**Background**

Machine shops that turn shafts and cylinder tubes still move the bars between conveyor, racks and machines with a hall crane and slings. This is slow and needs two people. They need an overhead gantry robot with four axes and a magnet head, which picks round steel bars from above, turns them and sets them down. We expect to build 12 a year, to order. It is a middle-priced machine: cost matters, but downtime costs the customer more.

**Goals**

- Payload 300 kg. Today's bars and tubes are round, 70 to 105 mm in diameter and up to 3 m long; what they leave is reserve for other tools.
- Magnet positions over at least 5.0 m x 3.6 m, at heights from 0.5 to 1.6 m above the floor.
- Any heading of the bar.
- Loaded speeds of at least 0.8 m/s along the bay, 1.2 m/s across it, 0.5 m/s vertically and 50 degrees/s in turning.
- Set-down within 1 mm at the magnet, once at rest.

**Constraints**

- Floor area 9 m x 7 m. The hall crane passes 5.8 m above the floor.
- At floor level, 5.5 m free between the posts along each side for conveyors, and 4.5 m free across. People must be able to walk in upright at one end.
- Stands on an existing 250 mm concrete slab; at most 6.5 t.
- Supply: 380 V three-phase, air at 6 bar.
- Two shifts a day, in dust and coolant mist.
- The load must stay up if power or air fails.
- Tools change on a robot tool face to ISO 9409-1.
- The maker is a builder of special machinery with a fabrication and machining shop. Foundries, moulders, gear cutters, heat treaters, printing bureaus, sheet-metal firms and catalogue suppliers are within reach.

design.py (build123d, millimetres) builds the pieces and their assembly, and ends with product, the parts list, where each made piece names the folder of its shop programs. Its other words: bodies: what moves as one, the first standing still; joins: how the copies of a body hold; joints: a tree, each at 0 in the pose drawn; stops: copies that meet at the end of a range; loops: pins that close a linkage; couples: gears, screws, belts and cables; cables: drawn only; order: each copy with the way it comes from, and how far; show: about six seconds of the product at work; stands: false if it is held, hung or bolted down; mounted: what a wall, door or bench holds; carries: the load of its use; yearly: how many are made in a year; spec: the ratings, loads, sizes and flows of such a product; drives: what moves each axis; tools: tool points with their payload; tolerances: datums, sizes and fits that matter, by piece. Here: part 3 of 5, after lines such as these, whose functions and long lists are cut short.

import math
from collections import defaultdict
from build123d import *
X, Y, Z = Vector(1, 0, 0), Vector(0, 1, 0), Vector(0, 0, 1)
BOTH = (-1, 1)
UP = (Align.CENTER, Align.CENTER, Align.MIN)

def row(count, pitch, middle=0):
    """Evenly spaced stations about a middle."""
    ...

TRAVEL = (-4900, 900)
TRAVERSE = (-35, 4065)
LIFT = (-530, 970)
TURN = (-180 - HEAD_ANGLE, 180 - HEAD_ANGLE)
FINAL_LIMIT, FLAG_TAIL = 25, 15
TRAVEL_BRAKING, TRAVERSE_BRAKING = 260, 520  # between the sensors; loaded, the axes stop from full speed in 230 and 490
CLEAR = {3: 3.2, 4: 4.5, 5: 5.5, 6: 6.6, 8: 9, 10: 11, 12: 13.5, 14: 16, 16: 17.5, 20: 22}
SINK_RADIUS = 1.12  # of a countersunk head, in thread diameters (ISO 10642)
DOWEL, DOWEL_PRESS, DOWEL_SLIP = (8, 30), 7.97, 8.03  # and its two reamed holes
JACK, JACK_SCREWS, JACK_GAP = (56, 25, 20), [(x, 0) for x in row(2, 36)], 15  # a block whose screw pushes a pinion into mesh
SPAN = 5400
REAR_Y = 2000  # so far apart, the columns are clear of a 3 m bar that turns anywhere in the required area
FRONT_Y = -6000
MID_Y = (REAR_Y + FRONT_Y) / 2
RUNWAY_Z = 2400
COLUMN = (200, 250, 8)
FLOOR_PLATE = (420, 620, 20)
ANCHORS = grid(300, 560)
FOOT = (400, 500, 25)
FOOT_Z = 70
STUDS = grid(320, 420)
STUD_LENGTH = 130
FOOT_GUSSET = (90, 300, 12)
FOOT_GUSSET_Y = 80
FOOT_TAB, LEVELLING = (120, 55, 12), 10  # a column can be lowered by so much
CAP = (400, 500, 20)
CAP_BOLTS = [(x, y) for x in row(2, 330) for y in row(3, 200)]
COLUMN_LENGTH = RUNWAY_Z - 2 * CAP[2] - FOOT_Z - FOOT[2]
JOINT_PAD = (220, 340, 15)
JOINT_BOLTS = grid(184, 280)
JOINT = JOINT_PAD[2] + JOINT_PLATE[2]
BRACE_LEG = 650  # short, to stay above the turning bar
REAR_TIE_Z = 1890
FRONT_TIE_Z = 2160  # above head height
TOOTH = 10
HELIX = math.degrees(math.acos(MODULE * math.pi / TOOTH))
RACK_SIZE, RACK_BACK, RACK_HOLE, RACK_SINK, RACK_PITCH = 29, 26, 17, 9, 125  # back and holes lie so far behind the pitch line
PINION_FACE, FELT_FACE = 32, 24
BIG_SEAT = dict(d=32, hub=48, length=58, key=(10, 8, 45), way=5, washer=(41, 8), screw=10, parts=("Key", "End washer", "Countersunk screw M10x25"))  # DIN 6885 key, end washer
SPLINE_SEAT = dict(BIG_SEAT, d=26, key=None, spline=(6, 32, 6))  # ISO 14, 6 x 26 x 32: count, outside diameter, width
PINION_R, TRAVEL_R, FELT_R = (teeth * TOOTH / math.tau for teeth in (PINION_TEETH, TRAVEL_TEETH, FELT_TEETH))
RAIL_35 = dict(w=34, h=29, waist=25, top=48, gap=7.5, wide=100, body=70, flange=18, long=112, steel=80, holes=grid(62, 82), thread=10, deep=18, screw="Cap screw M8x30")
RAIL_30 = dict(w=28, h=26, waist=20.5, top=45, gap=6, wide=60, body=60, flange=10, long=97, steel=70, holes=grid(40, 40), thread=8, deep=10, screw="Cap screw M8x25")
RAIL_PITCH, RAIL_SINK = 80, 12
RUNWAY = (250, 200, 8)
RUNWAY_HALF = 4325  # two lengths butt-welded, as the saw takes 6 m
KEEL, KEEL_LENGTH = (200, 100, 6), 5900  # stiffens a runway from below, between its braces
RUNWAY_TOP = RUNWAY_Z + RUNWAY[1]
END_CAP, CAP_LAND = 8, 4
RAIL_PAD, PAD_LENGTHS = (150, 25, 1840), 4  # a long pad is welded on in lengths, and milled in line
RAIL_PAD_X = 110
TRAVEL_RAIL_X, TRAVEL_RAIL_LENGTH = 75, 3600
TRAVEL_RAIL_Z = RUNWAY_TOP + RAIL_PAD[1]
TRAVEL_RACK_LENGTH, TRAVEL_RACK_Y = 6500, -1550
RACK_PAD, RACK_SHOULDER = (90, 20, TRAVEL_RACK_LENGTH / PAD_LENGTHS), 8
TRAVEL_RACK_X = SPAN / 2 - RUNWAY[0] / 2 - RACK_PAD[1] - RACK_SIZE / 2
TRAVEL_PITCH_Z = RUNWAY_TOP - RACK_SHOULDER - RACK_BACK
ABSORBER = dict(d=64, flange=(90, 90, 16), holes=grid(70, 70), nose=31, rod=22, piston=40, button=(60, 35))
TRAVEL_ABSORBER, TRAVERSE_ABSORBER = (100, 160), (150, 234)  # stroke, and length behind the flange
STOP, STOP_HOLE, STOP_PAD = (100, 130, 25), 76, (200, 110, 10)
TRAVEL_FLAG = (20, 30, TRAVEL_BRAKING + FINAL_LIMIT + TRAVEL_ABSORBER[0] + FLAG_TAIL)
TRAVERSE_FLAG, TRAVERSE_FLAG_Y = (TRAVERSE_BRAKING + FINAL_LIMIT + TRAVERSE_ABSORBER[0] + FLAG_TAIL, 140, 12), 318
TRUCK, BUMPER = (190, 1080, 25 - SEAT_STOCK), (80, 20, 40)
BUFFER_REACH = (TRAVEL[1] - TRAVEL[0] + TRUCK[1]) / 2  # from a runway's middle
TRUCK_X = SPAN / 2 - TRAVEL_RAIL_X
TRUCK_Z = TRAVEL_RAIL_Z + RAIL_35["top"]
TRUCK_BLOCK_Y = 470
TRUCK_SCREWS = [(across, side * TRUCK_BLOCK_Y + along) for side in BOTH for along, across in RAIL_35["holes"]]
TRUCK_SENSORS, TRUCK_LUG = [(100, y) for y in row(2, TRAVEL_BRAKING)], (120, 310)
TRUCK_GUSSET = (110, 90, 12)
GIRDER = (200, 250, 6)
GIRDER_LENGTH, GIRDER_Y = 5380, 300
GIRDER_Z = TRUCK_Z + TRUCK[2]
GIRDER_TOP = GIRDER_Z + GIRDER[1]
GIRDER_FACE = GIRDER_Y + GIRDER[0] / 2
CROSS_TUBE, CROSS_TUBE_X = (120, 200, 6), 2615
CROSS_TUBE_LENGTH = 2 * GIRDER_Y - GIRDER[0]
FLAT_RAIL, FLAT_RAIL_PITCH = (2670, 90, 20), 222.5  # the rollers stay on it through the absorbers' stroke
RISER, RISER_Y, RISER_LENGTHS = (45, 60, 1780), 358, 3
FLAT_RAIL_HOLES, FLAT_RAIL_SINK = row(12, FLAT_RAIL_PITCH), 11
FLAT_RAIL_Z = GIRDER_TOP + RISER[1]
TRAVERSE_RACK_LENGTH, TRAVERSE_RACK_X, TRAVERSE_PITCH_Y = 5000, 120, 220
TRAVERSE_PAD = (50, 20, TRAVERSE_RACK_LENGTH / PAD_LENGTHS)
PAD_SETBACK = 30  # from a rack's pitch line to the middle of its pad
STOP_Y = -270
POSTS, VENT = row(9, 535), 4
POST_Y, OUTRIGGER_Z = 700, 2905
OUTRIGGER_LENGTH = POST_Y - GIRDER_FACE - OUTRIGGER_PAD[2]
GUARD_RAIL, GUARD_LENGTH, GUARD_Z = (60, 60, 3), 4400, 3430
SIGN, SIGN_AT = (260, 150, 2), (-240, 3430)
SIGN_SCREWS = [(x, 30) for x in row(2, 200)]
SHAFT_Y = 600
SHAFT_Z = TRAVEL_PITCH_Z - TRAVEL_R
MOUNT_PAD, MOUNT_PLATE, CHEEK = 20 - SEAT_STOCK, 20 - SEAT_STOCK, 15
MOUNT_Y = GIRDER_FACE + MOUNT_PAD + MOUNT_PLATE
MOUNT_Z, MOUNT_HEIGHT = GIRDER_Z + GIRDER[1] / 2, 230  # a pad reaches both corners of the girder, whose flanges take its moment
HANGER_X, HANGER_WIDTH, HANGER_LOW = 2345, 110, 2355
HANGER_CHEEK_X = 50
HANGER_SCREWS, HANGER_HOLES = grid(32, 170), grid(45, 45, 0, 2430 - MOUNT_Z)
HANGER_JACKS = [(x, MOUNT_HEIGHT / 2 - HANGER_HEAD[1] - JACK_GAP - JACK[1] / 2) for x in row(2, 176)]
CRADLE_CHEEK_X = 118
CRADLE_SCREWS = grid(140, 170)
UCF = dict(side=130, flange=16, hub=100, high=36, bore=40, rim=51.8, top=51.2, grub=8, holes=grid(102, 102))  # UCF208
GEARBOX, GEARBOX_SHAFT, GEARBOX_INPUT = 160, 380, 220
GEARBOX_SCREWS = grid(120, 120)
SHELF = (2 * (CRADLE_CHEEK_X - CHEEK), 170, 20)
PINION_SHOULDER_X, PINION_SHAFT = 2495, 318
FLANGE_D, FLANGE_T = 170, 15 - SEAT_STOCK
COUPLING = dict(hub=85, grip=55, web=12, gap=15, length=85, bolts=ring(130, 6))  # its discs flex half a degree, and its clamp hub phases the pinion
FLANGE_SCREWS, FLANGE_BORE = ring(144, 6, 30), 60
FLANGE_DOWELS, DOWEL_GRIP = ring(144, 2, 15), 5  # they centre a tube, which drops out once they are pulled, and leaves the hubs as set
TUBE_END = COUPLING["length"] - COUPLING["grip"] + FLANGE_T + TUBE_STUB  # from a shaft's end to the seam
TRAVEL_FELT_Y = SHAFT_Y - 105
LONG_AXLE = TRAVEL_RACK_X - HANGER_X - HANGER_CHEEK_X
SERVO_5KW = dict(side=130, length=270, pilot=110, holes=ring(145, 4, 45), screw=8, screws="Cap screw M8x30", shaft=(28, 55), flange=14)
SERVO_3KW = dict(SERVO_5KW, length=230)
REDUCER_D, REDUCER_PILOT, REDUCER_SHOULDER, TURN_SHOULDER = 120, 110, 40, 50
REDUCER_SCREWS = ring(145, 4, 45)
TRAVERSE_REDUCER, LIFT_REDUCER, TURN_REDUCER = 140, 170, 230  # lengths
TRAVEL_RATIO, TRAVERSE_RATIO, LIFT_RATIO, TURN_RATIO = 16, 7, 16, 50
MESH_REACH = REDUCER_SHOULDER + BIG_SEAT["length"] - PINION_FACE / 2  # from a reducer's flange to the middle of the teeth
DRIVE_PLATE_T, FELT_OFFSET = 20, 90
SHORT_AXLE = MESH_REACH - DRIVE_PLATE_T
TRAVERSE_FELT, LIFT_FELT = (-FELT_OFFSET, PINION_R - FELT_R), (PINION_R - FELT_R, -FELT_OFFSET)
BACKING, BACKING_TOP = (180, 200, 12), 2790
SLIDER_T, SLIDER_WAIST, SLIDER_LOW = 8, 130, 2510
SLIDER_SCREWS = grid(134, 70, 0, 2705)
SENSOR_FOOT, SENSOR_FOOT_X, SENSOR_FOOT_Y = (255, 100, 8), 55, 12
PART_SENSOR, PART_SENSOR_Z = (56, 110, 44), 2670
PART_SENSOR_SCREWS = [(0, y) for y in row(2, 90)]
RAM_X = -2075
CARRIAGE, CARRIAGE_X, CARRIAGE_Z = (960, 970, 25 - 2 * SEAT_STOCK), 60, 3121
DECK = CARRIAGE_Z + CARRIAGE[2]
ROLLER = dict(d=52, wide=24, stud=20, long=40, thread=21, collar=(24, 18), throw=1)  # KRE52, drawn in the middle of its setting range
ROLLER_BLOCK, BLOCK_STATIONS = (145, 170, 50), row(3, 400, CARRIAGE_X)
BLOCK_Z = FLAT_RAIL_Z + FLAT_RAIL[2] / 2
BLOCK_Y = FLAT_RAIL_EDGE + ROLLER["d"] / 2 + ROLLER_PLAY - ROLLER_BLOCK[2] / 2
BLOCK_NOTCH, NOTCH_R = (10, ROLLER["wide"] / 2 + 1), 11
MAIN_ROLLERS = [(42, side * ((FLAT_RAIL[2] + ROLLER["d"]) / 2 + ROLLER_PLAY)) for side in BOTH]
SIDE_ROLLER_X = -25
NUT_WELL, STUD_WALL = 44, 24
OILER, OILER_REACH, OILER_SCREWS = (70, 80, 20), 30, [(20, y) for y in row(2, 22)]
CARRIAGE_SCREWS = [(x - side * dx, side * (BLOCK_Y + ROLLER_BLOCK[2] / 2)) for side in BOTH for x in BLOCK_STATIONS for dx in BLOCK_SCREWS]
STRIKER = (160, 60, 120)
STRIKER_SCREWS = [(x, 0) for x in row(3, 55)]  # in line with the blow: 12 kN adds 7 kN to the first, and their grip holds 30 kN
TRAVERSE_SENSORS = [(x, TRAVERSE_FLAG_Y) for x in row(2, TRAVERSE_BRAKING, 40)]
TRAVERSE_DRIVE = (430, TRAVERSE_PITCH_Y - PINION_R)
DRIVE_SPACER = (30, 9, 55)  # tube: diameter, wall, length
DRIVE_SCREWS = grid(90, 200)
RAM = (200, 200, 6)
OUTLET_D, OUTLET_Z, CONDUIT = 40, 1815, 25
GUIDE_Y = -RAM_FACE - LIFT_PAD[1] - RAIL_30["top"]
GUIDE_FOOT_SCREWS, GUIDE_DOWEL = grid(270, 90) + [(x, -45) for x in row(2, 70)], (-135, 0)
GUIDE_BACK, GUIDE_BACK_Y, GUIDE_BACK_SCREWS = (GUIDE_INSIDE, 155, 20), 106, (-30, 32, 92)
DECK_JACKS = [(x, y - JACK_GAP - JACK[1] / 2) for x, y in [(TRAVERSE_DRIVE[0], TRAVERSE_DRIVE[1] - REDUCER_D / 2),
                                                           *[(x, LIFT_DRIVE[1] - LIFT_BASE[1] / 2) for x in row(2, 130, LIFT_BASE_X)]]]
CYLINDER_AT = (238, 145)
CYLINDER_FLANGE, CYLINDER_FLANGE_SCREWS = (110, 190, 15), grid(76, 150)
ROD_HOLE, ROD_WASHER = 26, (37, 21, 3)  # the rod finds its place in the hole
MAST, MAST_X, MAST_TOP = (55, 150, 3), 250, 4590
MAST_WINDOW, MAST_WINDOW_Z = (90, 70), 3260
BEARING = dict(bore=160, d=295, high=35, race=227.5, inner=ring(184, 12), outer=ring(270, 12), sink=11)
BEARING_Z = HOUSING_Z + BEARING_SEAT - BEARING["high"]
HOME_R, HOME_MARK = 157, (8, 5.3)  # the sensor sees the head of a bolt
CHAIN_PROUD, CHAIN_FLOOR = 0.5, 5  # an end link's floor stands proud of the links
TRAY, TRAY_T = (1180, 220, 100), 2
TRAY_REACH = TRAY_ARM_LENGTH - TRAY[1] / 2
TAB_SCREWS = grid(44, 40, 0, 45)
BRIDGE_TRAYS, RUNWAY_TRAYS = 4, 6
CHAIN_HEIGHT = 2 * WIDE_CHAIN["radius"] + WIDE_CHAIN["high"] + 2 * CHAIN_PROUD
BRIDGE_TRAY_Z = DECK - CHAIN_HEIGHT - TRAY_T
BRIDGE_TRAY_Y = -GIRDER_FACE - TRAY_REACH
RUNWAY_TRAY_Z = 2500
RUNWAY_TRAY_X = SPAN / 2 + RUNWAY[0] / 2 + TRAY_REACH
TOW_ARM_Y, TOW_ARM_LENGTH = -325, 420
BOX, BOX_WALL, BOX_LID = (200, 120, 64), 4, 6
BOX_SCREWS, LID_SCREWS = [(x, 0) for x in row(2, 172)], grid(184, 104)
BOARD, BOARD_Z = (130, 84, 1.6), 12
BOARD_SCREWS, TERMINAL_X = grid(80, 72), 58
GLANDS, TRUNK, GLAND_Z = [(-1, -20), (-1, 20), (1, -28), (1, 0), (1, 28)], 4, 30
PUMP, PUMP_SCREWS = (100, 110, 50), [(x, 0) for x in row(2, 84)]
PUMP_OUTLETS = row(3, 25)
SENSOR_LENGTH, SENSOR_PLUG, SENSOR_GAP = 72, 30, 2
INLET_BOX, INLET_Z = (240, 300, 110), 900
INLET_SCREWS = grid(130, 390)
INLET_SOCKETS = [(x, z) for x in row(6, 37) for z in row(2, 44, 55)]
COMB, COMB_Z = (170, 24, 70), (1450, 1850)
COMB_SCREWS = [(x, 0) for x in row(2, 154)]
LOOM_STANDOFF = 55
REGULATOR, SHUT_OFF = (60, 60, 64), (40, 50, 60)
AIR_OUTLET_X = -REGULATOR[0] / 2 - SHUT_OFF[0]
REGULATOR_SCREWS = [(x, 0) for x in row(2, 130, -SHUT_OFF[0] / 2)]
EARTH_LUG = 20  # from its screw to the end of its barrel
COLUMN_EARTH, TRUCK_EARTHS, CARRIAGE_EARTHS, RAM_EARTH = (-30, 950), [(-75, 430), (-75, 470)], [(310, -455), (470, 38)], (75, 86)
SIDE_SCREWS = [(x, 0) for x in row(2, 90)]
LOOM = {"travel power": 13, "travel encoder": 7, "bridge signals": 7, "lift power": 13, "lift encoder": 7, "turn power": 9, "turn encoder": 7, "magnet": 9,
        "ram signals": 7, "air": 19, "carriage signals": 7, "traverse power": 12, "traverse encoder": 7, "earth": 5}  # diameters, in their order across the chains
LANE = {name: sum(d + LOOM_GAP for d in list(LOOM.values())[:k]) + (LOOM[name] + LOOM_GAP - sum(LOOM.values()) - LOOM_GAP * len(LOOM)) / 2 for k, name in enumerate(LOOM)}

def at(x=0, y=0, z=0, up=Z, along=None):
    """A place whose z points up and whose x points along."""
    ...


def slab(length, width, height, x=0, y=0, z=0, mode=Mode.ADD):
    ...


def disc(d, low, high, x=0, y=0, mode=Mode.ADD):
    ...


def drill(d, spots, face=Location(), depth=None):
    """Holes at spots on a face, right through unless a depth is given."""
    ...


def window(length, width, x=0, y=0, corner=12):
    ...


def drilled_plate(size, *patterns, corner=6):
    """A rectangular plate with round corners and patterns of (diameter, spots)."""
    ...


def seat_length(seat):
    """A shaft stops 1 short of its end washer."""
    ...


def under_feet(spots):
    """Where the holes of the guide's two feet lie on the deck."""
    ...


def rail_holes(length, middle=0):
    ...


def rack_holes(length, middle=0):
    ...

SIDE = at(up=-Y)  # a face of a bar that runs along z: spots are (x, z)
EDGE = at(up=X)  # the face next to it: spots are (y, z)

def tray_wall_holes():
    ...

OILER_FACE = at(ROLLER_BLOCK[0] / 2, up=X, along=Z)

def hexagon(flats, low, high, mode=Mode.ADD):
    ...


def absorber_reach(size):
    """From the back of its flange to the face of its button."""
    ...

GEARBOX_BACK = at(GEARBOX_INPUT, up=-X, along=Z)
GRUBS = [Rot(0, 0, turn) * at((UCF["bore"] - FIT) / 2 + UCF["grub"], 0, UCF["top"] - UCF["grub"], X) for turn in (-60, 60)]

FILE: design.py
def make_grease_pump():
    with BuildPart() as pump:
        disc(66, 0, PUMP[2] + 30)
        fillet(pump.edges().sort_by(Axis.Z)[-1], 10)
        add(drilled_plate(PUMP, (CLEAR[6], PUMP_SCREWS)))
        with Locations(*[at(PUMP[0] / 2, y, PUMP[2] / 2, X) for y in PUMP_OUTLETS]):
            disc(10, 0, 10)
    return pump.part


def gland_place(side, y):
    return at(side * BOX[0] / 2, y, GLAND_Z, side * X)


def make_junction_box():
    with BuildPart() as box:
        add(drilled_plate(BOX))
        with BuildSketch(Plane.XY.offset(BOX_WALL)):
            Rectangle(BOX[0] - 2 * BOX_WALL, BOX[1] - 2 * BOX_WALL)
            with Locations(*LID_SCREWS):
                Circle(7, mode=Mode.SUBTRACT)
        extrude(amount=BOX[2], mode=Mode.SUBTRACT)
        for x, y in BOARD_SCREWS:
            disc(7, 0, BOARD_Z, x, y)
        drill(3, BOARD_SCREWS, at(z=BOARD_Z), 9)
        drill(4, LID_SCREWS, at(z=BOX[2]), 14)
        drill(CLEAR[5], BOX_SCREWS)
        for gland in GLANDS:
            drill(12, [(0, 0)], gland_place(*gland), BOX_WALL)
    return box.part


def make_box_lid():
    return drilled_plate((*BOX[:2], BOX_LID), (CLEAR[4], LID_SCREWS))


def make_gland():
    with BuildPart() as gland:
        disc(16.7, 5.5, 22)
        fillet(gland.edges().sort_by(Axis.Z)[-1], 3)
        disc(12, -8, 6)
        hexagon(15, 0, 3.5)
        Hole(3.5)
    return gland.part


def make_inlet_box():
    width, height, depth = INLET_BOX
    with BuildPart() as box:
        add(drilled_plate(INLET_BOX))
        slab(width + 4, height + 4, 16, z=depth - 14)  # door
        slab(160, height + 120, 3)  # fixing lugs
        slab(width - 4, height - 4, depth - 5, z=3, mode=Mode.SUBTRACT)
        drill(CLEAR[6], INLET_SCREWS, depth=3)
        with Locations(*[at(x, -height / 2, z, -Y) for x, z in INLET_SOCKETS]):  # keyed M23 sockets: four motors, magnet, four encoders, three sensor boards
            slab(26, 26, 3)
            disc(23, 0, 22)
            disc(19, 8, 22, mode=Mode.SUBTRACT)
        slab(COMB[0], 14, 40, y=height / 2 + 7, z=LOOM_STANDOFF - 20)  # entry frame with a gripping grommet for each cable
        for name, d in LOOM.items():
            if name != "air":
                drill(d, [(LANE[name], LOOM_STANDOFF)], at(y=height / 2, up=-Y), 14)
        for d, y in ((LOOM["earth"], COLUMN_EARTH[1] - INLET_Z), (7, 100)):  # glands of the earth lead and the stop button
            with Locations(at(width / 2, y, LOOM_STANDOFF, X)):
                disc(d + 10, 0, 12)
                Hole(d / 2, 12)
    return box.part


def make_cable_clamp():
    with BuildPart() as clamp:
        slab(*COMB)
        drill(CLEAR[6], COMB_SCREWS)
        for name, d in LOOM.items():
            drill(d + 0.5, [(LANE[name], LOOM_STANDOFF)], SIDE)
    return clamp.part


def make_stop_station():
    with BuildPart() as station:
        add(drilled_plate((68, 68, 53)))
        add(drilled_plate((108, 24, 3), (CLEAR[6], SIDE_SCREWS)))
        disc(30, 53, 64)
        with Locations(at(0, -34, 20, -Y)):
            disc(20, 0, 20)
    return station.part


def make_stop_button():
    with BuildPart() as button:
        disc(40, 73, 92)
        fillet(button.edges().sort_by(Axis.Z)[-1], 9)
        disc(18, 64, 73)
    return button.part


def make_air_regulator():
    """Its shut-off valve comes after the check valve, so that it vents the cylinder."""
    valve = AIR_OUTLET_X + SHUT_OFF[0] / 2
    with BuildPart() as unit:
        add(Pos(-SHUT_OFF[0] / 2) * drilled_plate((148, 40, 3)))
        drill(CLEAR[6], REGULATOR_SCREWS)
        slab(*REGULATOR)
        slab(*SHUT_OFF, valve)
        disc(42, 64, 82)  # gauge
        disc(34, SHUT_OFF[2], 82, valve)  # lockable handle
        with Locations(at(z=35, up=Y)):
            disc(38, 0, 85)  # knob
            disc(48, -125, 0)  # filter bowl
            disc(22, -70, 0, valve)  # silencer
        drill(LOOM["air"], [(0, 35)], EDGE)
    return unit.part


def make_grommet():
    with BuildPart() as grommet:
        disc(OUTLET_D + 5, 0, 3)
        disc(OUTLET_D, -RAM[2], 0)
        disc(OUTLET_D + 3, -RAM[2] - 2, -RAM[2])
        Hole(OUTLET_D / 2 - 4)
    return grommet.part


def make_edge_trim():
    """A rubber channel round the mast's window."""
    length, width = MAST_WINDOW[::-1]
    with BuildPart() as trim:
        for grow, low, height in ((1, -1.5, 1.5), (0, 0, MAST[2]), (1, MAST[2], 1.5)):
            with BuildSketch(Plane.XY.offset(low)):
                RectangleRounded(length + 2 * grow, width + 2 * grow, 12 + grow)
                window(length - 6, width - 6, corner=9)
            extrude(amount=height)
    return trim.part


def make_blanking_plug():
    with BuildPart() as plug:
        disc(12, -6, 0)
        hexagon(15, 0, 4)
    return plug.part


def make_earth_lug():
    with BuildPart() as lug:
        disc(12, 0, 1)
        slab(EARTH_LUG, 7, 1, EARTH_LUG / 2)
        slab(10, 7, 7, EARTH_LUG - 5)
        Hole(3.2)
        drill(LOOM["earth"], [(0, 3.5)], at(EARTH_LUG, up=X), 8)
    return lug.part


def make_eye_bolt():
    with BuildPart() as bolt:
        disc(16, -27, 0)
        disc(35, 0, 13)
        with Locations(at(z=32, up=Y)):
            Torus(24.5, 7)
    return bolt.part


def make_anchor():
    """It is bonded 170 deep in the concrete; only what stands above is drawn"""
    with BuildPart() as anchor:
        disc(20, -FLOOR_PLATE[2], 32)
        disc(37, 0, 3)
        hexagon(30, 3, 21)
    return anchor.part


# ================================================================ Standard parts

CAP_HEAD = {3: (5.5, 2.5), 4: (7, 3), 5: (8.5, 4), 6: (10, 5), 8: (13, 6), 10: (16, 8), 12: (18, 10), 16: (24, 14)}  # head, key
FLATS = {6: 10, 8: 13, 12: 18, 14: 21, 16: 24, 20: 30}
HEX_HEAD = {8: HOME_MARK[1], 12: 7.5, 14: 8.8, 16: 10}


def make_cap_screw(d, length):
    with BuildPart() as screw:
        disc(CAP_HEAD[d][0], 0, d)
        disc(d, -length, 0)
        hexagon(CAP_HEAD[d][1], 0.45 * d, d, Mode.SUBTRACT)
    return screw.part


def make_hex_bolt(d, length):
    with BuildPart() as bolt:
        hexagon(FLATS[d], 0, HEX_HEAD[d])
        disc(d, -length, 0)
    return bolt.part


def make_countersunk_screw(d, length):
    with BuildPart() as screw:
        with Locations((0, 0, -0.62 * d)):
            Cone(d / 2, SINK_RADIUS * d, 0.62 * d, align=UP)
        disc(d, -length, 0)
        hexagon(round(0.63 * d), -0.44 * d, 0, Mode.SUBTRACT)
    return screw.part


def make_set_screw(d, length):
    with BuildPart() as screw:
        disc(d, -length, 0)
        hexagon(d / 2, -0.4 * d, 0, Mode.SUBTRACT)
    return screw.part


def make_rod_washer():
    with BuildPart() as washer:
        disc(ROD_WASHER[0], 0, ROD_WASHER[2])
        Hole(ROD_WASHER[1] / 2)
    return washer.part


def make_nut(d, height):
    with BuildPart() as nut:
        hexagon(FLATS[d], 0, height)
        Hole(d / 2)
    return nut.part


def make_lock_nut():
    with BuildPart() as nut:
        hexagon(FLATS[6], 0, 5.2)
        disc(9.4, 0, 7)
        Hole(3)
    return nut.part


def make_levelling_stud():
    with BuildPart() as stud:
        disc(20, -STUD_LENGTH, 0)
    return stud.part


def make_dowel(d, length):
    with BuildPart() as dowel:
        disc(d, 0, length)
        chamfer(dowel.edges().filter_by(GeomType.CIRCLE), d / 10)
    return dowel.part


# ================================================================ Where each copy stands, on which body, and how it goes in

PLACES, BODIES = defaultdict(list), defaultdict(list)
JOINS, ORDER, JOINTS, COUPLES, STOPS, LOOPS, CABLES = [], [], [], [], [], [], []
RAM_AXIS = at(RAM_X)
SIDES = {-1: Rot(0, 0, 0), 1: Rot(0, 0, 180)}  # the right side is the left one turned round


def on(face, spots):
    return [face * Pos(*spot) for spot in spots]


def numbers(vector, digits=6):
    return [round(v, digits) + 0 for v in vector]


def normal(place):
    return Plane(place).z_dir


def point(place, x=0, y=0, z=0):
    return (place * Pos(x, y, z)).position


def copy(piece, place, body):
    PLACES[piece].append(place)
    BODIES[body].append(f"{piece}-{len(PLACES[piece])}")
    return BODIES[body][-1]


class Bench:
    """A run of assembly steps. One that has a name is built aside, and then fitted as a whole."""

    def __init__(self, body, name=None):
        self.body, self.name, self.steps = body, name, [] if name else ORDER

    def step(self, names, way, travel, **more):
        self.steps.append({"put": names, "from": numbers(way), "travel": travel, **more})
        return names

    def put(self, piece, places, way=None, travel=150, body=None, **more):
        """Copies that come the same way: along their own z, unless another is given."""
        places = places if isinstance(places, list) else [places]
        return self.step([copy(piece, place, body or self.body) for place in places], way or normal(places[0]), travel, **more)

    def weld(self, piece, places, to, way=None, travel=150):
        names = self.put(piece, places, way, travel)
        JOINS.extend([name, other, "weld"] for name in names for other in to)  # MAG fillet and butt welds
        return names

    def unit(self, place, parts, way=None, travel=150):
        """The parts of one bought unit, each with its body."""
        return self.step([copy(piece, place, body or self.body) for piece, body in parts.items()], way or normal(place), travel)

    def fit(self, group, *path):
        ORDER.append({"group": group.name, "steps": group.steps})
        self.steps.append({"put": ["@" + group.name], "path": [numbers(move) for move in path]})


def hinge(name, carrier, place, axis=None, **more):
    JOINTS.append({"name": name, "type": "hinge", "on": carrier, "moves": name, "at": numbers(place.position), "axis": numbers(axis or normal(place)), **more})


def slide(name, carrier, place, stroke, ends, holds_by):
    """A short slide along a place's z, with the two copies that meet at each end."""
    JOINTS.append({"name": name, "type": "slide", "on": carrier, "moves": name, "at": numbers(place.position), "axis": numbers(normal(place)), "range": [0, stroke], "holds_by": holds_by})
    STOPS.extend({"joint": name, "at": value, "between": pair} for value, pair in zip((0, stroke), ends))


def lengths(size, count=PAD_LENGTHS, middle=0):
    """Where each length of a long pad starts."""
    return row(count, size[2], middle - size[2] / 2)


def meshed(middle, rack):
    """The middle of a pinion's teeth, turned so that a tooth stands in the rack's nearest gap."""
    x, y, radius = (rack.inverse() * middle).position
    lean, frame = math.remainder(y * math.tan(math.radians(HELIX)) - x, TOOTH) / radius, Plane(rack)
    return at(*middle.position, normal(middle), frame.x_dir * math.sin(lean) - frame.z_dir * math.cos(lean))


def nearest(piece, place):
    k = min(range(len(PLACES[piece])), key=lambda k: (PLACES[piece][k].position - place.position).length)
    return f"{piece}-{k + 1}", PLACES[piece][k]


def rolls(name, carrier, wheel, middle, axis, radius, bearing=None):
    """A pinion that rolls along the rack of an axis."""
    way = {"travel": Y, "traverse": X, "lift": -Z}[axis]
    rack, place = nearest(axis.capitalize() + " rack", middle)
    hinge(name, carrier, bearing or middle, normal(place).cross(way))
    COUPLES.append({"follows": name, "drive": axis, "ratio": math.degrees(1 / radius), "between": [wheel, rack]})


def fit_rack(bench, piece, length, middle, teeth, heads):
    place = at(*middle, teeth, heads.cross(teeth))
    bench.put(piece, place, travel=60)
    bench.put("Cap screw M8x30", on(place * at(0, RACK_SIZE / 2 - RACK_SINK, -RACK_HOLE, Y), [(x, 0) for x in rack_holes(length)]))


def fit_rail(bench, name, rail, length, place, stations, body):
    """A rail comes with its blocks on it; they are pushed aside for the screws that they cover."""
    blocks = [copy(name + " block", place * Pos(x), body) for x in stations]
    bench.step([copy(name + " rail", place, bench.body), *blocks], normal(place), 150)
    seats = {x: place * Pos(x, 0, rail["h"] - RAIL_SINK) for x in rail_holes(length)}
    covered = [seats.pop(x) for x in list(seats) if any(abs(x - station) < rail["long"] / 2 + 10 for station in stations)]
    bench.put(rail["screw"], list(seats.values()))
    if covered:
        bench.put(rail["screw"], covered, aside={block: numbers(Plane(place).x_dir * -135) for block in blocks})


def fit_buffer(bench, name, place):
    return bench.unit(place, {name + " plate": None, name: None}, travel=30)[1]


def fit_absorber(bench, axis, seat):
    rod = bench.unit(seat, {axis + " absorber": None, axis + " absorber rod": None}, travel=260)[1]
    bench.put("Cap screw M10x40", on(seat * Pos(0, 0, ABSORBER["flange"][2]), ABSORBER["holes"]))
    return rod


def fit_jack(bench, place):
    """Its screw pushes toward +y, and stays as the stop to which a drive goes back after service."""
    bench.put("Jack block", place, travel=40)
    bench.put("Cap screw M8x30", on(place * Pos(0, 0, JACK[2]), JACK_SCREWS))
    bench.put("Set screw M10x40", place * at(0, -JACK[1] / 2, JACK[2] / 2, -Y), travel=60)


def fit_dowels(bench, face, spots, holder, proud=DOWEL[1] / 2, body=None):
    dowels = bench.put("Dowel", on(face * Pos(0, 0, proud - DOWEL[1]), spots), body=body)
    JOINS.extend([dowel, holder, "press"] for dowel in dowels)


def fit_coupling(bench, end, shaft, body):
    """Its hub is clamped flush with the shaft's end. Gives the face for the tube."""
    place = end * Pos(0, 0, -COUPLING["grip"])
    hub = bench.unit(place, dict.fromkeys(("Coupling hub", "Disc pack", "Coupling flange"), body))[0]
    JOINS.append([hub, shaft, "clamp"])
    return place * Pos(0, 0, COUPLING["length"])


def fit_hub(bench, piece, shoulder, seat, body):
    """A hub goes on over its key or splines, and an end washer draws it against the shoulder."""
    key, washer, screw = seat["parts"]
    if seat["key"]:
        bench.put(key, shoulder * at(seat["d"] / 2 - seat["way"], 0, seat_length(seat) / 2, X, Z), travel=20, body=body)
    hub = bench.put(piece, shoulder, body=body)
    bench.put(washer, shoulder * Pos(0, 0, seat["length"] - seat["washer"][1]), body=body)
    bench.put(screw, shoulder * Pos(0, 0, seat["length"]), body=body)
    return hub[0]


def fit_reducer(bench, axis, face, back, output, way):
    """Case, output shaft and input hub. The motor's rotor turns with the hub."""
    name = axis.capitalize()
    case = copy(name + " reducer", face, bench.body)
    shaft, hub = copy(name + " reducer output", output, axis + " pinion"), copy(name + " reducer input", back, axis + " rotor")
    bench.step([case, shaft, hub], way, 300)


def fit_servo(bench, axis, servo, back, ratio):
    name, pinion = axis.capitalize(), next(joint for joint in JOINTS if joint["name"] == axis + " pinion")
    bench.unit(back, {name + " servo": None, name + " servo rotor": axis + " rotor"}, -normal(back))
    bench.put(servo["screws"], on(back * at(z=-servo["flange"], up=-Z), servo["holes"]), travel=servo["length"] + 30)
    JOINS.append([name + " reducer input-1", name + " servo rotor-1", "clamp"])
    hinge(axis + " rotor", bench.body, back, -normal(back) if normal(back).dot(Vector(pinion["axis"])) < -0.5 else None)
    COUPLES.append({"follows": axis + " rotor", "drive": axis + " pinion", "ratio": ratio, "between": [name + " reducer input-1", name + " reducer output-1"], "unit": True})


def fit_felt(bench, name, axis, face, reach, rack):
    """A felt pinion greases the rack through its hollow axle."""
    size = "Long" if reach == LONG_AXLE else "Short"
    middle = meshed(face * Pos(0, 0, reach), rack)
    wheel = copy(size + " felt pinion", middle, name)
    bench.step([copy(size + " felt axle", face, bench.body), wheel], normal(face), 60)
    rolls(name, bench.body, wheel, middle, axis, FELT_R)


def fit_rack_drive(bench, axis, face, rack, length):
    """Reducer and pinion on a drive plate, whose face looks along the output shaft. Gives the servo's seat."""
    middle, back = meshed(face * Pos(0, 0, MESH_REACH), rack), face * Pos(0, 0, -length)
    fit_reducer(bench, axis, face, back, middle * Pos(0, 0, -MESH_REACH), -normal(face))
    bench.put("Cap screw M8x35", on(face * Pos(0, 0, DRIVE_PLATE_T), REDUCER_SCREWS))
    pinion = fit_hub(bench, "Pinion", middle * Pos(0, 0, REDUCER_SHOULDER - MESH_REACH), SPLINE_SEAT, axis + " pinion")
    rolls(axis + " pinion", bench.body, pinion, middle, axis, PINION_R, face)
    return back


def fit_switch(bench, tip, seat):
    bench.put("Proximity switch", tip)
    bench.put("Thin nut M12x1", tip * Pos(0, 0, seat))
    return point(tip, z=SENSOR_LENGTH + SENSOR_PLUG)


def fit_earth(bench, place):
    """A ring lug on a screw of its own, on bare metal. Gives the last two corners of its lead."""
    bench.put("Earth lug", place, travel=30)
    bench.put("Cap screw M6x10", place * Pos(0, 0, 1))
    return point(place, EARTH_LUG + 31, 0, 3.5), point(place, EARTH_LUG, 0, 3.5)


def fit_box(bench, place, spare=None):
    bench.put("Junction box", place)
    bench.put("Cap screw M5x12", on(place * Pos(0, 0, BOX_WALL), BOX_SCREWS))
    bench.put("Sensor board", place * Pos(0, 0, BOARD_Z))
    bench.put("Cap screw M3x8", on(place * Pos(0, 0, BOARD_Z + BOARD[2]), BOARD_SCREWS))
    for end in BOTH:
        bench.put("Cable gland", [place * gland_place(side, y) for side, y in GLANDS if side == end and (side, y) != spare], travel=30)
    if spare:
        bench.put("Blanking plug", place * gland_place(*spare), travel=30)
    bench.put("Box lid", place * Pos(0, 0, BOX[2]))
    bench.put("Cap screw M4x16", on(place * Pos(0, 0, BOX[2] + BOX_LID), LID_SCREWS))


def tray_stations(count):
    """An arm stands under each joint, and one just inside each end."""
    stations, inset = row(count + 1, TRAY[0]), 2 * TAB_SCREWS[-1][0]
    return [stations[0] + inset, *stations[1:-1], stations[-1] - inset]


def weld_tray_arms(bench, run, count, beams):
    for x in tray_stations(count):
        arm = bench.weld("Tray arm", run * at(x, TRAY_REACH, 0, -Y, -X), [beams[0] if x < 0 else beams[-1]])
        bench.weld("Tray tab", run * at(x, -TRAY[1] / 2, 0, -Y), arm)


def fit_trays(bench, run, count):
    for x in row(count, TRAY[0]):
        bench.put("Tray", run * Pos(x))
        bench.put("Cap screw M5x8", [run * at(x + dx, TRAY_T - TRAY[1] / 2, z, Y) for dx, z in tray_wall_holes()], travel=60)

class Chain:
    """An energy chain. Its frame stands on the fixed pin, with x toward the bend and z toward the towed run."""

    def __init__(self, axis, name, size, count, anchor, sheets, towed, sign, fixed, moving):
        self.axis, self.size, self.count, self.sign = axis, size, count, sign
        self.frame = anchor * Pos(size["pitch"] / 2, 0, size["high"] / 2 + CHAIN_PROUD)
        self.towed = (self.frame.inverse() * Pos(towed)).position.X + size["pitch"] / 2
        pins, self.bends = self.lay(0)
        headings = [0, *[sum(self.bends[:k + 1]) for k in range(count)], 180]
        self.places = [self.frame * Pos(x, 0, z) * Rot(0, -heading, 0) for (x, z), heading in zip([(-size["pitch"], 0), *pins], headings)]
        self.bodies = [fixed.body, *[f"{axis} link {k + 1}" for k in range(count)], moving.body]
        most = 2 * math.degrees(math.asin(size["pitch"] / 2 / size["radius"]))
        screws, across = [(0, y) for y in size["screws"]], Plane(anchor).y_dir
        for bench, place, sheet in zip((fixed, moving), (self.places[0], self.places[-1]), sheets):
            bench.put(name + " end link", place, travel=60)
            bench.put("Cap screw M6x20" if sheet > 3 else "Cap screw M6x16", on(place * Pos(size["pitch"] / 2, 0, CHAIN_FLOOR - size["high"] / 2 - CHAIN_PROUD), screws), travel=60)
            if sheet:  # too thin to tap
                bench.put("Lock nut M6", on(place * at(size["pitch"] / 2, 0, -size["high"] / 2 - CHAIN_PROUD - sheet, -Z), screws), travel=40)
        for place, carrier, body, bend in zip(self.places[1:], self.bodies, self.bodies[1:], self.bends):
            ORDER.append({"put": [copy(name + " link", place, body)], "in_place": "opened"})
            hinge(body, carrier, place, -across, limp=True, range=[min(-bend, 0), max(most - bend, 0)])
        LOOPS.append({"between": self.bodies[-2:], "at": numbers(self.places[-1].position), "axis": numbers(across)})

    def lay(self, value):
        """The pins, and the angle at each, with the axis at that value."""
        pitch, radius, end = self.size["pitch"], self.size["radius"], self.towed + self.sign * value
        straight = (self.count * pitch - math.pi * radius + end) / 2

        def track(s):
            turn = min(max(s - straight, 0) / radius, math.pi)
            return min(s, straight) + radius * math.sin(turn) - max(s - straight - math.pi * radius, 0), radius * (1 - math.cos(turn))

        for _ in range(6):
            s, pins = 0, [(0, 0)]
            for _ in range(self.count):
                for _ in range(8):
                    s += pitch - math.dist(track(s), pins[-1])
                pins.append(track(s))
            straight += (end - pins[-1][0]) / 2
        headings = [0, *[math.degrees(math.atan2(abs(b[1] - a[1]), b[0] - a[0])) for a, b in zip(pins, pins[1:])]]
        return pins, [b - a for a, b in zip(headings, headings[1:])]

    def angles(self, value):
        return {body: bend - drawn for body, bend, drawn in zip(self.bodies[1:], self.lay(value)[1], self.bends)}

    def lane(self, y):
        """A cable's way through every link."""
        return [[body, numbers(point(place, self.size["pitch"] / 2, y), 2), numbers(Plane(place).x_dir, 3)] for body, place in zip(self.bodies, self.places)]


JOINTS += [
    {"name": "travel", "type": "slide", "on": "frame", "moves": "bridge", "at": [-TRUCK_X, 0, TRAVEL_RAIL_Z + RAIL_35["h"] / 2], "axis": [0, 1, 0], "range": list(TRAVEL)},
    {"name": "traverse", "type": "slide", "on": "bridge", "moves": "carriage", "at": [RAM_X + CARRIAGE_X, 0, BLOCK_Z], "axis": [1, 0, 0], "range": list(TRAVERSE)},
    {"name": "lift", "type": "slide", "on": "carriage", "moves": "ram", "at": [RAM_X, GUIDE_Y + RAIL_30["h"], DECK], "axis": [0, 0, 1], "range": list(LIFT)},
    {"name": "turn", "type": "hinge", "on": "ram", "moves": "head", "at": [RAM_X, 0, BEARING_Z + BEARING["high"] / 2], "axis": [0, 0, 1], "range": list(TURN)},
]
frame, bridge, carriage, ram, head = (Bench(body) for body in ("frame", "bridge", "carriage", "ram", "head"))
RUNWAY_RUN = at(RUNWAY_TRAY_X, MID_Y, RUNWAY_TRAY_Z, Z, Y)
BRIDGE_RUN = at(0, BRIDGE_TRAY_Y, BRIDGE_TRAY_Z)
GUIDE_REAR = RAM_AXIS * at(0, GUIDE_BACK_Y + GUIDE_BACK[2], 0, Y, -X)
BAYS = {"Rear": (REAR_Y, -1, BRACE_LEG, REAR_TIE_Z), "Front": (FRONT_Y, 1, BRACE_LEG, FRONT_TIE_Z)}
NAMED = {-1: "left", 1: "right"}


def brace_faces(side, end):
    """Where a brace's pads lie: on the column, and under the runway."""
    y, inward, leg, _ = BAYS[end]
    face = y + inward * COLUMN[1] / 2
    return at(side * SPAN / 2, face, RUNWAY_Z - JOINT - leg, inward * Y), at(side * SPAN / 2, face + inward * (JOINT + leg), RUNWAY_Z, -Z)


def tie_face(side, end):
    return at(side * (SPAN - COLUMN[0]) / 2, BAYS[end][0], BAYS[end][3], -side * X)


def fit_strut(name, piece, place, faces, way):
    """A tube with a plate welded on each end, bolted between two pads."""
    strut = Bench("frame", name)
    tube = strut.put(piece, place)
    for face in faces:
        strut.weld("Joint plate", face * Pos(0, 0, JOINT_PAD[2]), tube, -normal(face))
    frame.fit(strut, way * 400)
    for face in faces:
        for side, spots in zip(BOTH, (JOINT_BOLTS[:2], JOINT_BOLTS[2:])):  # from either side of the tube
            bolts = [copy("Hex bolt M12x25", place, "frame") for place in on(face * Pos(0, 0, JOINT), spots)]
            frame.steps.append({"put": bolts, "path": [numbers(normal(face) * 50), numbers(Plane(face).x_dir * side * 600)]})


def stand_columns():
    for end, (y, inward, _, _) in BAYS.items():
        for side in BOTH:
            base = at(side * SPAN / 2, y)
            frame.put("Floor plate", base)
            frame.put("Anchor", on(base * at(z=FLOOR_PLATE[2]), ANCHORS))
            frame.put("Levelling stud", on(base * at(z=STUD_LENGTH), STUDS))
            frame.put("Nut M20", on(base * at(z=FLOOR_PLATE[2]), STUDS))  # they lock the studs in the floor plate
            frame.put("Nut M20", on(base * at(z=FOOT_Z, up=-Z), STUDS), Z)
            column, low = Bench("frame", f"{end.lower()} {NAMED[side]} column"), FOOT_Z + FOOT[2]
            foot = column.put("Foot plate", base * at(z=FOOT_Z))
            tube = column.weld("Supply column" if (end, side) == ("Front", 1) else "Column", base * at(z=low), foot)
            for turn in SIDES.values():
                ribs = [base * turn * at(COLUMN[0] / 2, across + FOOT_GUSSET[2] / 2, low, -Y) for across in row(2, 2 * FOOT_GUSSET_Y)]
                column.weld("Foot gusset", ribs, foot + tube, Plane(turn).x_dir)
                column.weld("Foot tab", base * turn * at(0, -FOOT[1] / 2, FLOOR_PLATE[2] + LEVELLING + FOOT_TAB[1] / 2, -Y), foot)
            column.weld("Cap plate", base * at(z=low + COLUMN_LENGTH), tube)
            column.weld("Joint pad", brace_faces(side, end)[0], tube)
            column.weld("Joint pad", tie_face(side, end), tube)
            frame.fit(column, Z * 200)
            frame.put("Nut M20", on(base * at(z=low), STUDS))
        faces = [tie_face(side, end) for side in BOTH]
        fit_strut(f"{end.lower()} tie", "Tie", faces[0] * Pos(0, 0, JOINT), faces, -inward * Y)


def lay_runways():
    for side, turn in SIDES.items():
        base, beam = at(side * SPAN / 2, MID_Y) * turn, Bench("frame", NAMED[side] + " runway")
        middle, tubes, pads = RUNWAY_Z + RUNWAY[1] / 2, {}, []  # the butt joints are bevelled by hand and welded through, but drawn square
        for end, way in (("Front", side), ("Rear", -side)):
            tube = tubes[way > 0] = beam.weld("Runway tube", base * at(z=middle, up=way * Y), tubes.get(way < 0, []))
            beam.weld("Runway cap", base * at(0, way * RUNWAY_HALF, middle, way * Y, -way * X), tube)
            beam.weld("Seat plate", at(side * SPAN / 2, BAYS[end][0], RUNWAY_Z, -Z), tube)
            beam.weld("Joint pad", brace_faces(side, end)[1], tube)
        keel = beam.weld("Keel", base * at(0, -KEEL_LENGTH / 2, RUNWAY_Z - KEEL[1] / 2, Y), tubes[True] + tubes[False], -Z)
        for way in BOTH:
            beam.weld("Keel cap", base * at(0, way * KEEL_LENGTH / 2, RUNWAY_Z - KEEL[1] / 2, way * Y, -way * X), keel, -Z)
        for y in lengths(RAIL_PAD):
            pads += beam.weld("Rail pad", base * at(RAIL_PAD_X, y, RUNWAY_TOP + RAIL_PAD[1] / 2, Y, -X), tubes[y >= 0], Z)
        for y in lengths(RACK_PAD, middle=side * (MID_Y - TRAVEL_RACK_Y)):
            beam.weld("Travel rack pad", base * at((RUNWAY[0] + RACK_PAD[1]) / 2, y, RUNWAY_TOP - RACK_PAD[0] / 2, Y, Z), tubes[y > -RACK_PAD[2] / 2], -side * X)
        reach = BUFFER_REACH + absorber_reach(TRAVEL_ABSORBER)
        seats = [base * at(RAIL_PAD_X, way * reach, TRAVEL_RAIL_Z + STOP_HOLE, -way * Y, way * X) for way in BOTH]
        for way, seat, pad in zip(BOTH, seats, (pads[:1], pads[-1:])):
            beam.weld("Stop block", seat * Pos(0, 0, -STOP[2]), pad, Z)
            if side > 0:
                start = BUFFER_REACH - (TRUCK[1] + TRAVEL_BRAKING) / 2 - FINAL_LIMIT
                beam.weld("Travel flag", base * at(TRAVEL_RAIL_X + TRUCK_SENSORS[0][0], way * start, TRAVEL_RAIL_Z + TRAVEL_FLAG[1] / 2, way * Y), pad, Z)
        if side > 0:
            weld_tray_arms(beam, RUNWAY_RUN, RUNWAY_TRAYS, tubes[True] + tubes[False])
            beam.weld("Loom arm", RUNWAY_RUN * at(-(RUNWAY_TRAYS / 2 + 0.25) * TRAY[0], TRAY_REACH, 0, -Y, -X), tubes[True])
        frame.fit(beam, Z * 300)
        for end, (y, inward, _, _) in BAYS.items():
            frame.put("Hex bolt M16x40", on(at(side * SPAN / 2, y, RUNWAY_Z - 2 * CAP[2], -Z), CAP_BOLTS), travel=60)
            faces = brace_faces(side, end)
            fit_strut(f"{end.lower()} {NAMED[side]} brace", "Brace", at(*point(faces[0], z=JOINT), inward * Y + Z, inward * Y - Z), faces, -side * X)
        for y in row(2, TRAVEL_RAIL_LENGTH, MID_Y):
            stations = row(2, 2 * TRUCK_BLOCK_Y, -y) if y > MID_Y else []
            fit_rail(frame, "Travel", RAIL_35, TRAVEL_RAIL_LENGTH, at(side * TRUCK_X, y, TRAVEL_RAIL_Z, Z, Y), stations, "bridge")
        fit_rack(frame, "Travel rack", TRAVEL_RACK_LENGTH, (side * TRAVEL_RACK_X, TRAVEL_RACK_Y, TRAVEL_PITCH_Z), -Z, -side * X)
        for seat, limit in zip(seats, TRAVEL):
            rod = fit_absorber(frame, "Travel", seat)
            if side < 0:
                STOPS.append({"joint": "travel", "at": limit, "between": ["Truck plate-1", rod]})
    fit_trays(frame, RUNWAY_RUN, RUNWAY_TRAYS)


def build_bridge():
    beam, middle = Bench("bridge", "bridge weldment"), GIRDER_Z + GIRDER[1] / 2
    plates = [turn * at(-TRUCK_X, 0, TRUCK_Z) for turn in SIDES.values()]
    trucks, girders = beam.put("Truck plate", plates), []
    for turn in SIDES.values():  # front, then rear
        girder = beam.weld("Girder", turn * at(GIRDER_LENGTH / 2, -GIRDER_Y, middle, -X, -Y), trucks, Z, 300)
        girders += girder
        for x in lengths(RISER, RISER_LENGTHS):
            beam.weld("Rail riser", turn * at(x, -RISER_Y, GIRDER_TOP + RISER[1] / 2, X), girder, Z)
        for side in BOTH:
            beam.weld("Girder cap", turn * at(side * GIRDER_LENGTH / 2, -GIRDER_Y, middle, side * X, side * Y), girder)
            rib = turn * at(side * TRUCK_X + TRUCK_GUSSET[2] / 2, -GIRDER_FACE, GIRDER_Z, -X, -Y)
            beam.weld("Truck gusset", rib, girder + [trucks[rib.position.X > 0]], Plane(rib).x_dir)
    for plate, truck in zip(plates, trucks):
        beam.weld("Truck bumper", on(plate, [(RAIL_PAD_X - TRAVEL_RAIL_X, y, TRUCK[2]) for y in row(2, TRUCK[1] - BUMPER[1])]), [truck])
    front, rear = girders[:1], girders[1:]
    for side in BOTH:
        beam.weld("Cross tube", at(side * CROSS_TUBE_X, -CROSS_TUBE_LENGTH / 2, GIRDER_Z + CROSS_TUBE[1] / 2, Y, -X), girders, Z, 400)
        beam.weld("Hanger pad", at(side * HANGER_X, GIRDER_FACE, MOUNT_Z, Y, -X), rear)
    beam.weld("Cradle pad", at(0, GIRDER_FACE, MOUNT_Z, Y, -X), rear)
    for x in lengths(TRAVERSE_PAD, middle=TRAVERSE_RACK_X):
        beam.weld("Traverse rack pad", at(x, TRAVERSE_PITCH_Y + PAD_SETBACK, GIRDER_TOP + TRAVERSE_PAD[1] / 2, X), rear, Z)
    weld_tray_arms(beam, BRIDGE_RUN, BRIDGE_TRAYS, front)
    backing = at(0, -GIRDER_FACE, BACKING_TOP, -Y)
    beam.weld("Bracket backing", backing, front, -Z)
    beam.weld("Tow arm", at(GIRDER_LENGTH / 2 + END_CAP, TOW_ARM_Y, RUNWAY_TRAY_Z + TRAY_T + CHAIN_HEIGHT, X), ["Girder cap-2"])
    posts = []
    for x in POSTS:
        pad = beam.weld("Outrigger pad", at(x, GIRDER_FACE, OUTRIGGER_Z, Y), rear)
        outrigger = beam.weld("Outrigger", at(x, POST_Y - OUTRIGGER_LENGTH, OUTRIGGER_Z, Y, -Z), pad)
        posts += beam.weld("Guard post", at(x, POST_Y, GUARD_Z, -Z, Y), outrigger, Z)
    beam.weld("Guard rail", at(-GUARD_LENGTH / 2, POST_Y, GUARD_Z + GUARD_RAIL[1] / 2, X), posts, Z)
    reach = STRIKER[0] / 2 + absorber_reach(TRAVERSE_ABSORBER)
    seats = [at(RAM_X + CARRIAGE_X + limit + side * reach, STOP_Y, GIRDER_TOP + STOP_PAD[2] + STOP_HOLE, -side * X, -side * Y) for side, limit in zip(BOTH, TRAVERSE)]
    for side, seat, limit, (trailing, y) in zip(BOTH, seats, TRAVERSE, reversed(TRAVERSE_SENSORS)):
        pad = beam.weld("Stop pad", at(point(seat, z=-STOP[2] / 2).X, STOP_Y, GIRDER_TOP), front)
        beam.weld("Stop block", seat * Pos(0, 0, -STOP[2]), pad, Z)
        x = RAM_X + limit + trailing + side * (TRAVERSE_FLAG[0] / 2 - FINAL_LIMIT)
        beam.weld("Traverse flag", at(x, y + TRAVERSE_FLAG[2] / 2, GIRDER_TOP + TRAVERSE_FLAG[1] / 2, -Y), rear, Z)
    bridge.fit(beam, Z * 600)
    bridge.put("Cap screw M10x40", [place for plate in plates for place in on(plate * Pos(0, 0, TRUCK[2]), TRUCK_SCREWS)])
    for seat, limit in zip(seats, TRAVERSE):
        STOPS.append({"joint": "traverse", "at": limit, "between": ["Striker-1", fit_absorber(bridge, "Traverse", seat)]})
    for turn in SIDES.values():
        for x in row(2, FLAT_RAIL[0]):
            rail = turn * at(x, RISER_Y, FLAT_RAIL_Z)
            bridge.put("Flat rail", rail)
            bridge.put("Cap screw M10x25", on(rail * Pos(0, 0, FLAT_RAIL[2] - FLAT_RAIL_SINK), [(hole, 0) for hole in FLAT_RAIL_HOLES]))
    fit_rack(bridge, "Traverse rack", TRAVERSE_RACK_LENGTH, (TRAVERSE_RACK_X, TRAVERSE_PITCH_Y, GIRDER_TOP + TRAVERSE_PAD[1] + RACK_SIZE / 2), -Y, Z)
    bracket, face = Bench("bridge", "sensor bracket"), backing * Pos(0, 0, BACKING[2] + SLIDER_T)
    slider = bracket.put("Bracket slider", backing * Pos(0, 0, BACKING[2]))
    bracket.weld("Bracket foot", at(SENSOR_FOOT_X, face.position.Y - PART_SENSOR[2] / 2 - SENSOR_FOOT_Y, SLIDER_LOW - SENSOR_FOOT[2]), slider, -Z)
    bracket.put("Part sensor", face * Pos(0, PART_SENSOR_Z - BACKING_TOP))
    bracket.put("Cap screw M5x50", on(face * Pos(0, PART_SENSOR_Z - BACKING_TOP, PART_SENSOR[2]), PART_SENSOR_SCREWS))
    bridge.fit(bracket, Z * -300)
    bridge.put("Cap screw M8x16", on(face * Pos(0, -BACKING_TOP), SLIDER_SCREWS))
    sign = at(SIGN_AT[0], POST_Y - GUARD_RAIL[0] / 2, SIGN_AT[1], -Y)
    bridge.put("Rating plate", sign)
    bridge.put("Cap screw M3x8", on(sign * Pos(0, 0, SIGN[2]), SIGN_SCREWS))
    fit_trays(bridge, BRIDGE_RUN, BRIDGE_TRAYS)


def build_travel_drive():
    shaft, centre = "travel pinion", at(0, SHAFT_Y, SHAFT_Z, X)
    outer = {}
    for side in BOTH:
        hanger, x = Bench("bridge", NAMED[side] + " hanger"), side * HANGER_X
        plate = hanger.put("Hanger plate", at(x, MOUNT_Y, MOUNT_Z, -Y))
        hanger.weld("Hanger cheek", [at(x + dx, SHAFT_Y, SHAFT_Z, X) for dx in (-HANGER_CHEEK_X, HANGER_CHEEK_X - CHEEK)], plate, Y)
        middle = at(side * (PINION_SHOULDER_X + BIG_SEAT["length"] - PINION_FACE / 2), SHAFT_Y, SHAFT_Z, side * X)
        rack = nearest("Travel rack", middle)[1]
        shoulder = meshed(middle, rack) * Pos(0, 0, PINION_FACE / 2 - BIG_SEAT["length"])
        inner = shoulder * Pos(0, 0, -PINION_SHAFT)
        seats = [at(x + way * HANGER_CHEEK_X, SHAFT_Y, SHAFT_Z, way * X, -Z) for way in BOTH]
        for seat in seats:
            hanger.unit(seat, {"Flange bearing": None, "Flange bearing insert": shaft})
            hanger.put("Hex bolt M14x30", on(seat * Pos(0, 0, UCF["flange"]), UCF["holes"]))
        stub = hanger.put("Pinion shaft", inner, travel=400, body=shaft)[0]
        for place in [seat * grub for seat in seats for grub in GRUBS]:
            hanger.put("Set screw M8x8", place, travel=40, body=shaft)
        pinion = fit_hub(hanger, "Travel pinion", shoulder, BIG_SEAT, shaft)
        outer[side] = fit_coupling(hanger, inner * at(up=-Z), stub, shaft)
        if side < 0:
            rolls(shaft, "bridge", pinion, middle, "travel", TRAVEL_R, centre)
        fit_felt(hanger, NAMED[side] + " felt", "travel", at(x + side * HANGER_CHEEK_X, TRAVEL_FELT_Y, TRAVEL_PITCH_Z - FELT_R, side * X), LONG_AXLE, rack)
        bridge.fit(hanger, Z * -600)
        bridge.put("Cap screw M12x35", on(at(x, MOUNT_Y, MOUNT_Z, Y), HANGER_SCREWS), travel=300)
        for place in on(at(x, GIRDER_FACE + MOUNT_PAD, MOUNT_Z, Y, -X), HANGER_JACKS):
            fit_jack(bridge, place)
    cradle = Bench("bridge", "travel drive")
    plate = cradle.put("Cradle plate", at(0, MOUNT_Y, MOUNT_Z, -Y))
    cheeks = cradle.weld("Cradle cheek", [centre * Pos(0, 0, dx) for dx in (-CRADLE_CHEEK_X, CRADLE_CHEEK_X - CHEEK)], plate, Y)
    under = at(0, SHAFT_Y, SHAFT_Z - GEARBOX / 2, -Z)
    cradle.weld("Cradle shelf", under, cheeks)
    fit_reducer(cradle, "travel", centre, centre * GEARBOX_BACK, centre, Y)
    cradle.put("Cap screw M12x45", on(under * Pos(0, 0, SHELF[2]), GEARBOX_SCREWS))
    hubs = {side: fit_coupling(cradle, centre * at(z=side * GEARBOX_SHAFT / 2, up=side * Z), "Travel reducer output-1", shaft) for side in BOTH}
    fit_servo(cradle, "travel", SERVO_5KW, centre * GEARBOX_BACK, TRAVEL_RATIO)
    bridge.fit(cradle, Z * -600)
    bridge.put("Cap screw M12x35", on(at(0, MOUNT_Y, MOUNT_Z, Y), CRADLE_SCREWS), travel=300)
    for side in BOTH:
        line = Bench(shaft, NAMED[side] + " torque tube")
        tube = line.put("Torque tube", at(side * (GEARBOX_SHAFT / 2 + TUBE_END), SHAFT_Y, SHAFT_Z, side * X))
        faces, flanges = (hubs[side], outer[side]), []
        for face in faces:
            stub = line.weld("Tube stub", face * Pos(0, 0, FLANGE_T), tube, -normal(face))
            flanges += line.weld("Tube flange", face, stub, -normal(face))
        bridge.fit(line, Z * -400)
        for face, flange in zip(faces, flanges):
            fit_dowels(bridge, face * Pos(0, 0, FLANGE_T), FLANGE_DOWELS, flange, DOWEL_GRIP, shaft)
        for place in [face * Pos(x, y, FLANGE_T) for face in faces for x, y in FLANGE_SCREWS]:
            bridge.put("Cap screw M10x30", place, travel=50, body=shaft)


def build_carriage():
    for side in BOTH:
        for k, x in enumerate(BLOCK_STATIONS):
            place, block = RAM_AXIS * at(x, side * BLOCK_Y, BLOCK_Z, side * Y, -side * X), Bench("carriage", f"{'rear' if side > 0 else 'front'} roller block {k + 1}")
            block.put("Roller block", place)
            thrown = place * Pos(ROLLER["throw"])
            for seats in (on(thrown, MAIN_ROLLERS), [thrown * at(SIDE_ROLLER_X, BLOCK_NOTCH[1], ROLLER_BLOCK[2] / 2, Y)]):
                block.put("Track roller", seats, -normal(seats[0]))
                block.put("Washer M20", [seat * Pos(0, 0, STUD_WALL) for seat in seats])
                block.put("Thin nut M20x1.5", [seat * Pos(0, 0, STUD_WALL + ROD_WASHER[2]) for seat in seats])
            if k == 1 - side:  # the end block whose rollers lead
                block.put("Rail oiler", place * OILER_FACE)
                block.put("Cap screw M6x30", on(place * OILER_FACE * Pos(0, 0, OILER[2]), OILER_SCREWS))
            carriage.fit(block, side * Y * 150)
    table, deck = Bench("carriage", "carriage table"), RAM_AXIS * at(z=DECK)
    plate = table.put("Carriage plate", RAM_AXIS * at(z=CARRIAGE_Z))[0]
    fit_dowels(table, deck, under_feet([GUIDE_DOWEL]), plate)
    striker = RAM_AXIS * at(CARRIAGE_X, STOP_Y, CARRIAGE_Z, -Z)
    table.put("Striker", striker)
    table.put("Cap screw M16x140", on(striker * Pos(0, 0, STRIKER[2]), STRIKER_SCREWS))
    flange = RAM_AXIS * at(*CYLINDER_AT, CARRIAGE_Z, -Z)
    table.put("Cylinder flange", flange)
    table.put("Cap screw M10x30", on(flange * Pos(0, 0, CYLINDER_FLANGE[2]), CYLINDER_FLANGE_SCREWS))
    drive, top = Bench("carriage", "traverse drive"), RAM_AXIS * at(*TRAVERSE_DRIVE, CARRIAGE_Z - DRIVE_SPACER[2])
    rack = PLACES["Traverse rack"][0]
    drive.put("Drive plate", top * Pos(0, 0, -DRIVE_PLATE_T))
    back = fit_rack_drive(drive, "traverse", top * at(up=-Z), rack, TRAVERSE_REDUCER)
    fit_felt(drive, "traverse felt", "traverse", top * at(*TRAVERSE_FELT, -DRIVE_PLATE_T, -Z), SHORT_AXLE, rack)
    table.put("Drive spacer", on(top, DRIVE_SCREWS), -Z)
    table.fit(drive, Z * -450)
    table.put("Cap screw M10x100", on(deck * Pos(*TRAVERSE_DRIVE), DRIVE_SCREWS))
    fit_jack(table, deck * Pos(*DECK_JACKS[0]))
    fit_servo(table, "traverse", SERVO_3KW, back, TRAVERSE_RATIO)
    carriage.fit(table, Y * -10, Z * 400)
    carriage.put("Cap screw M12x45", on(deck, CARRIAGE_SCREWS))
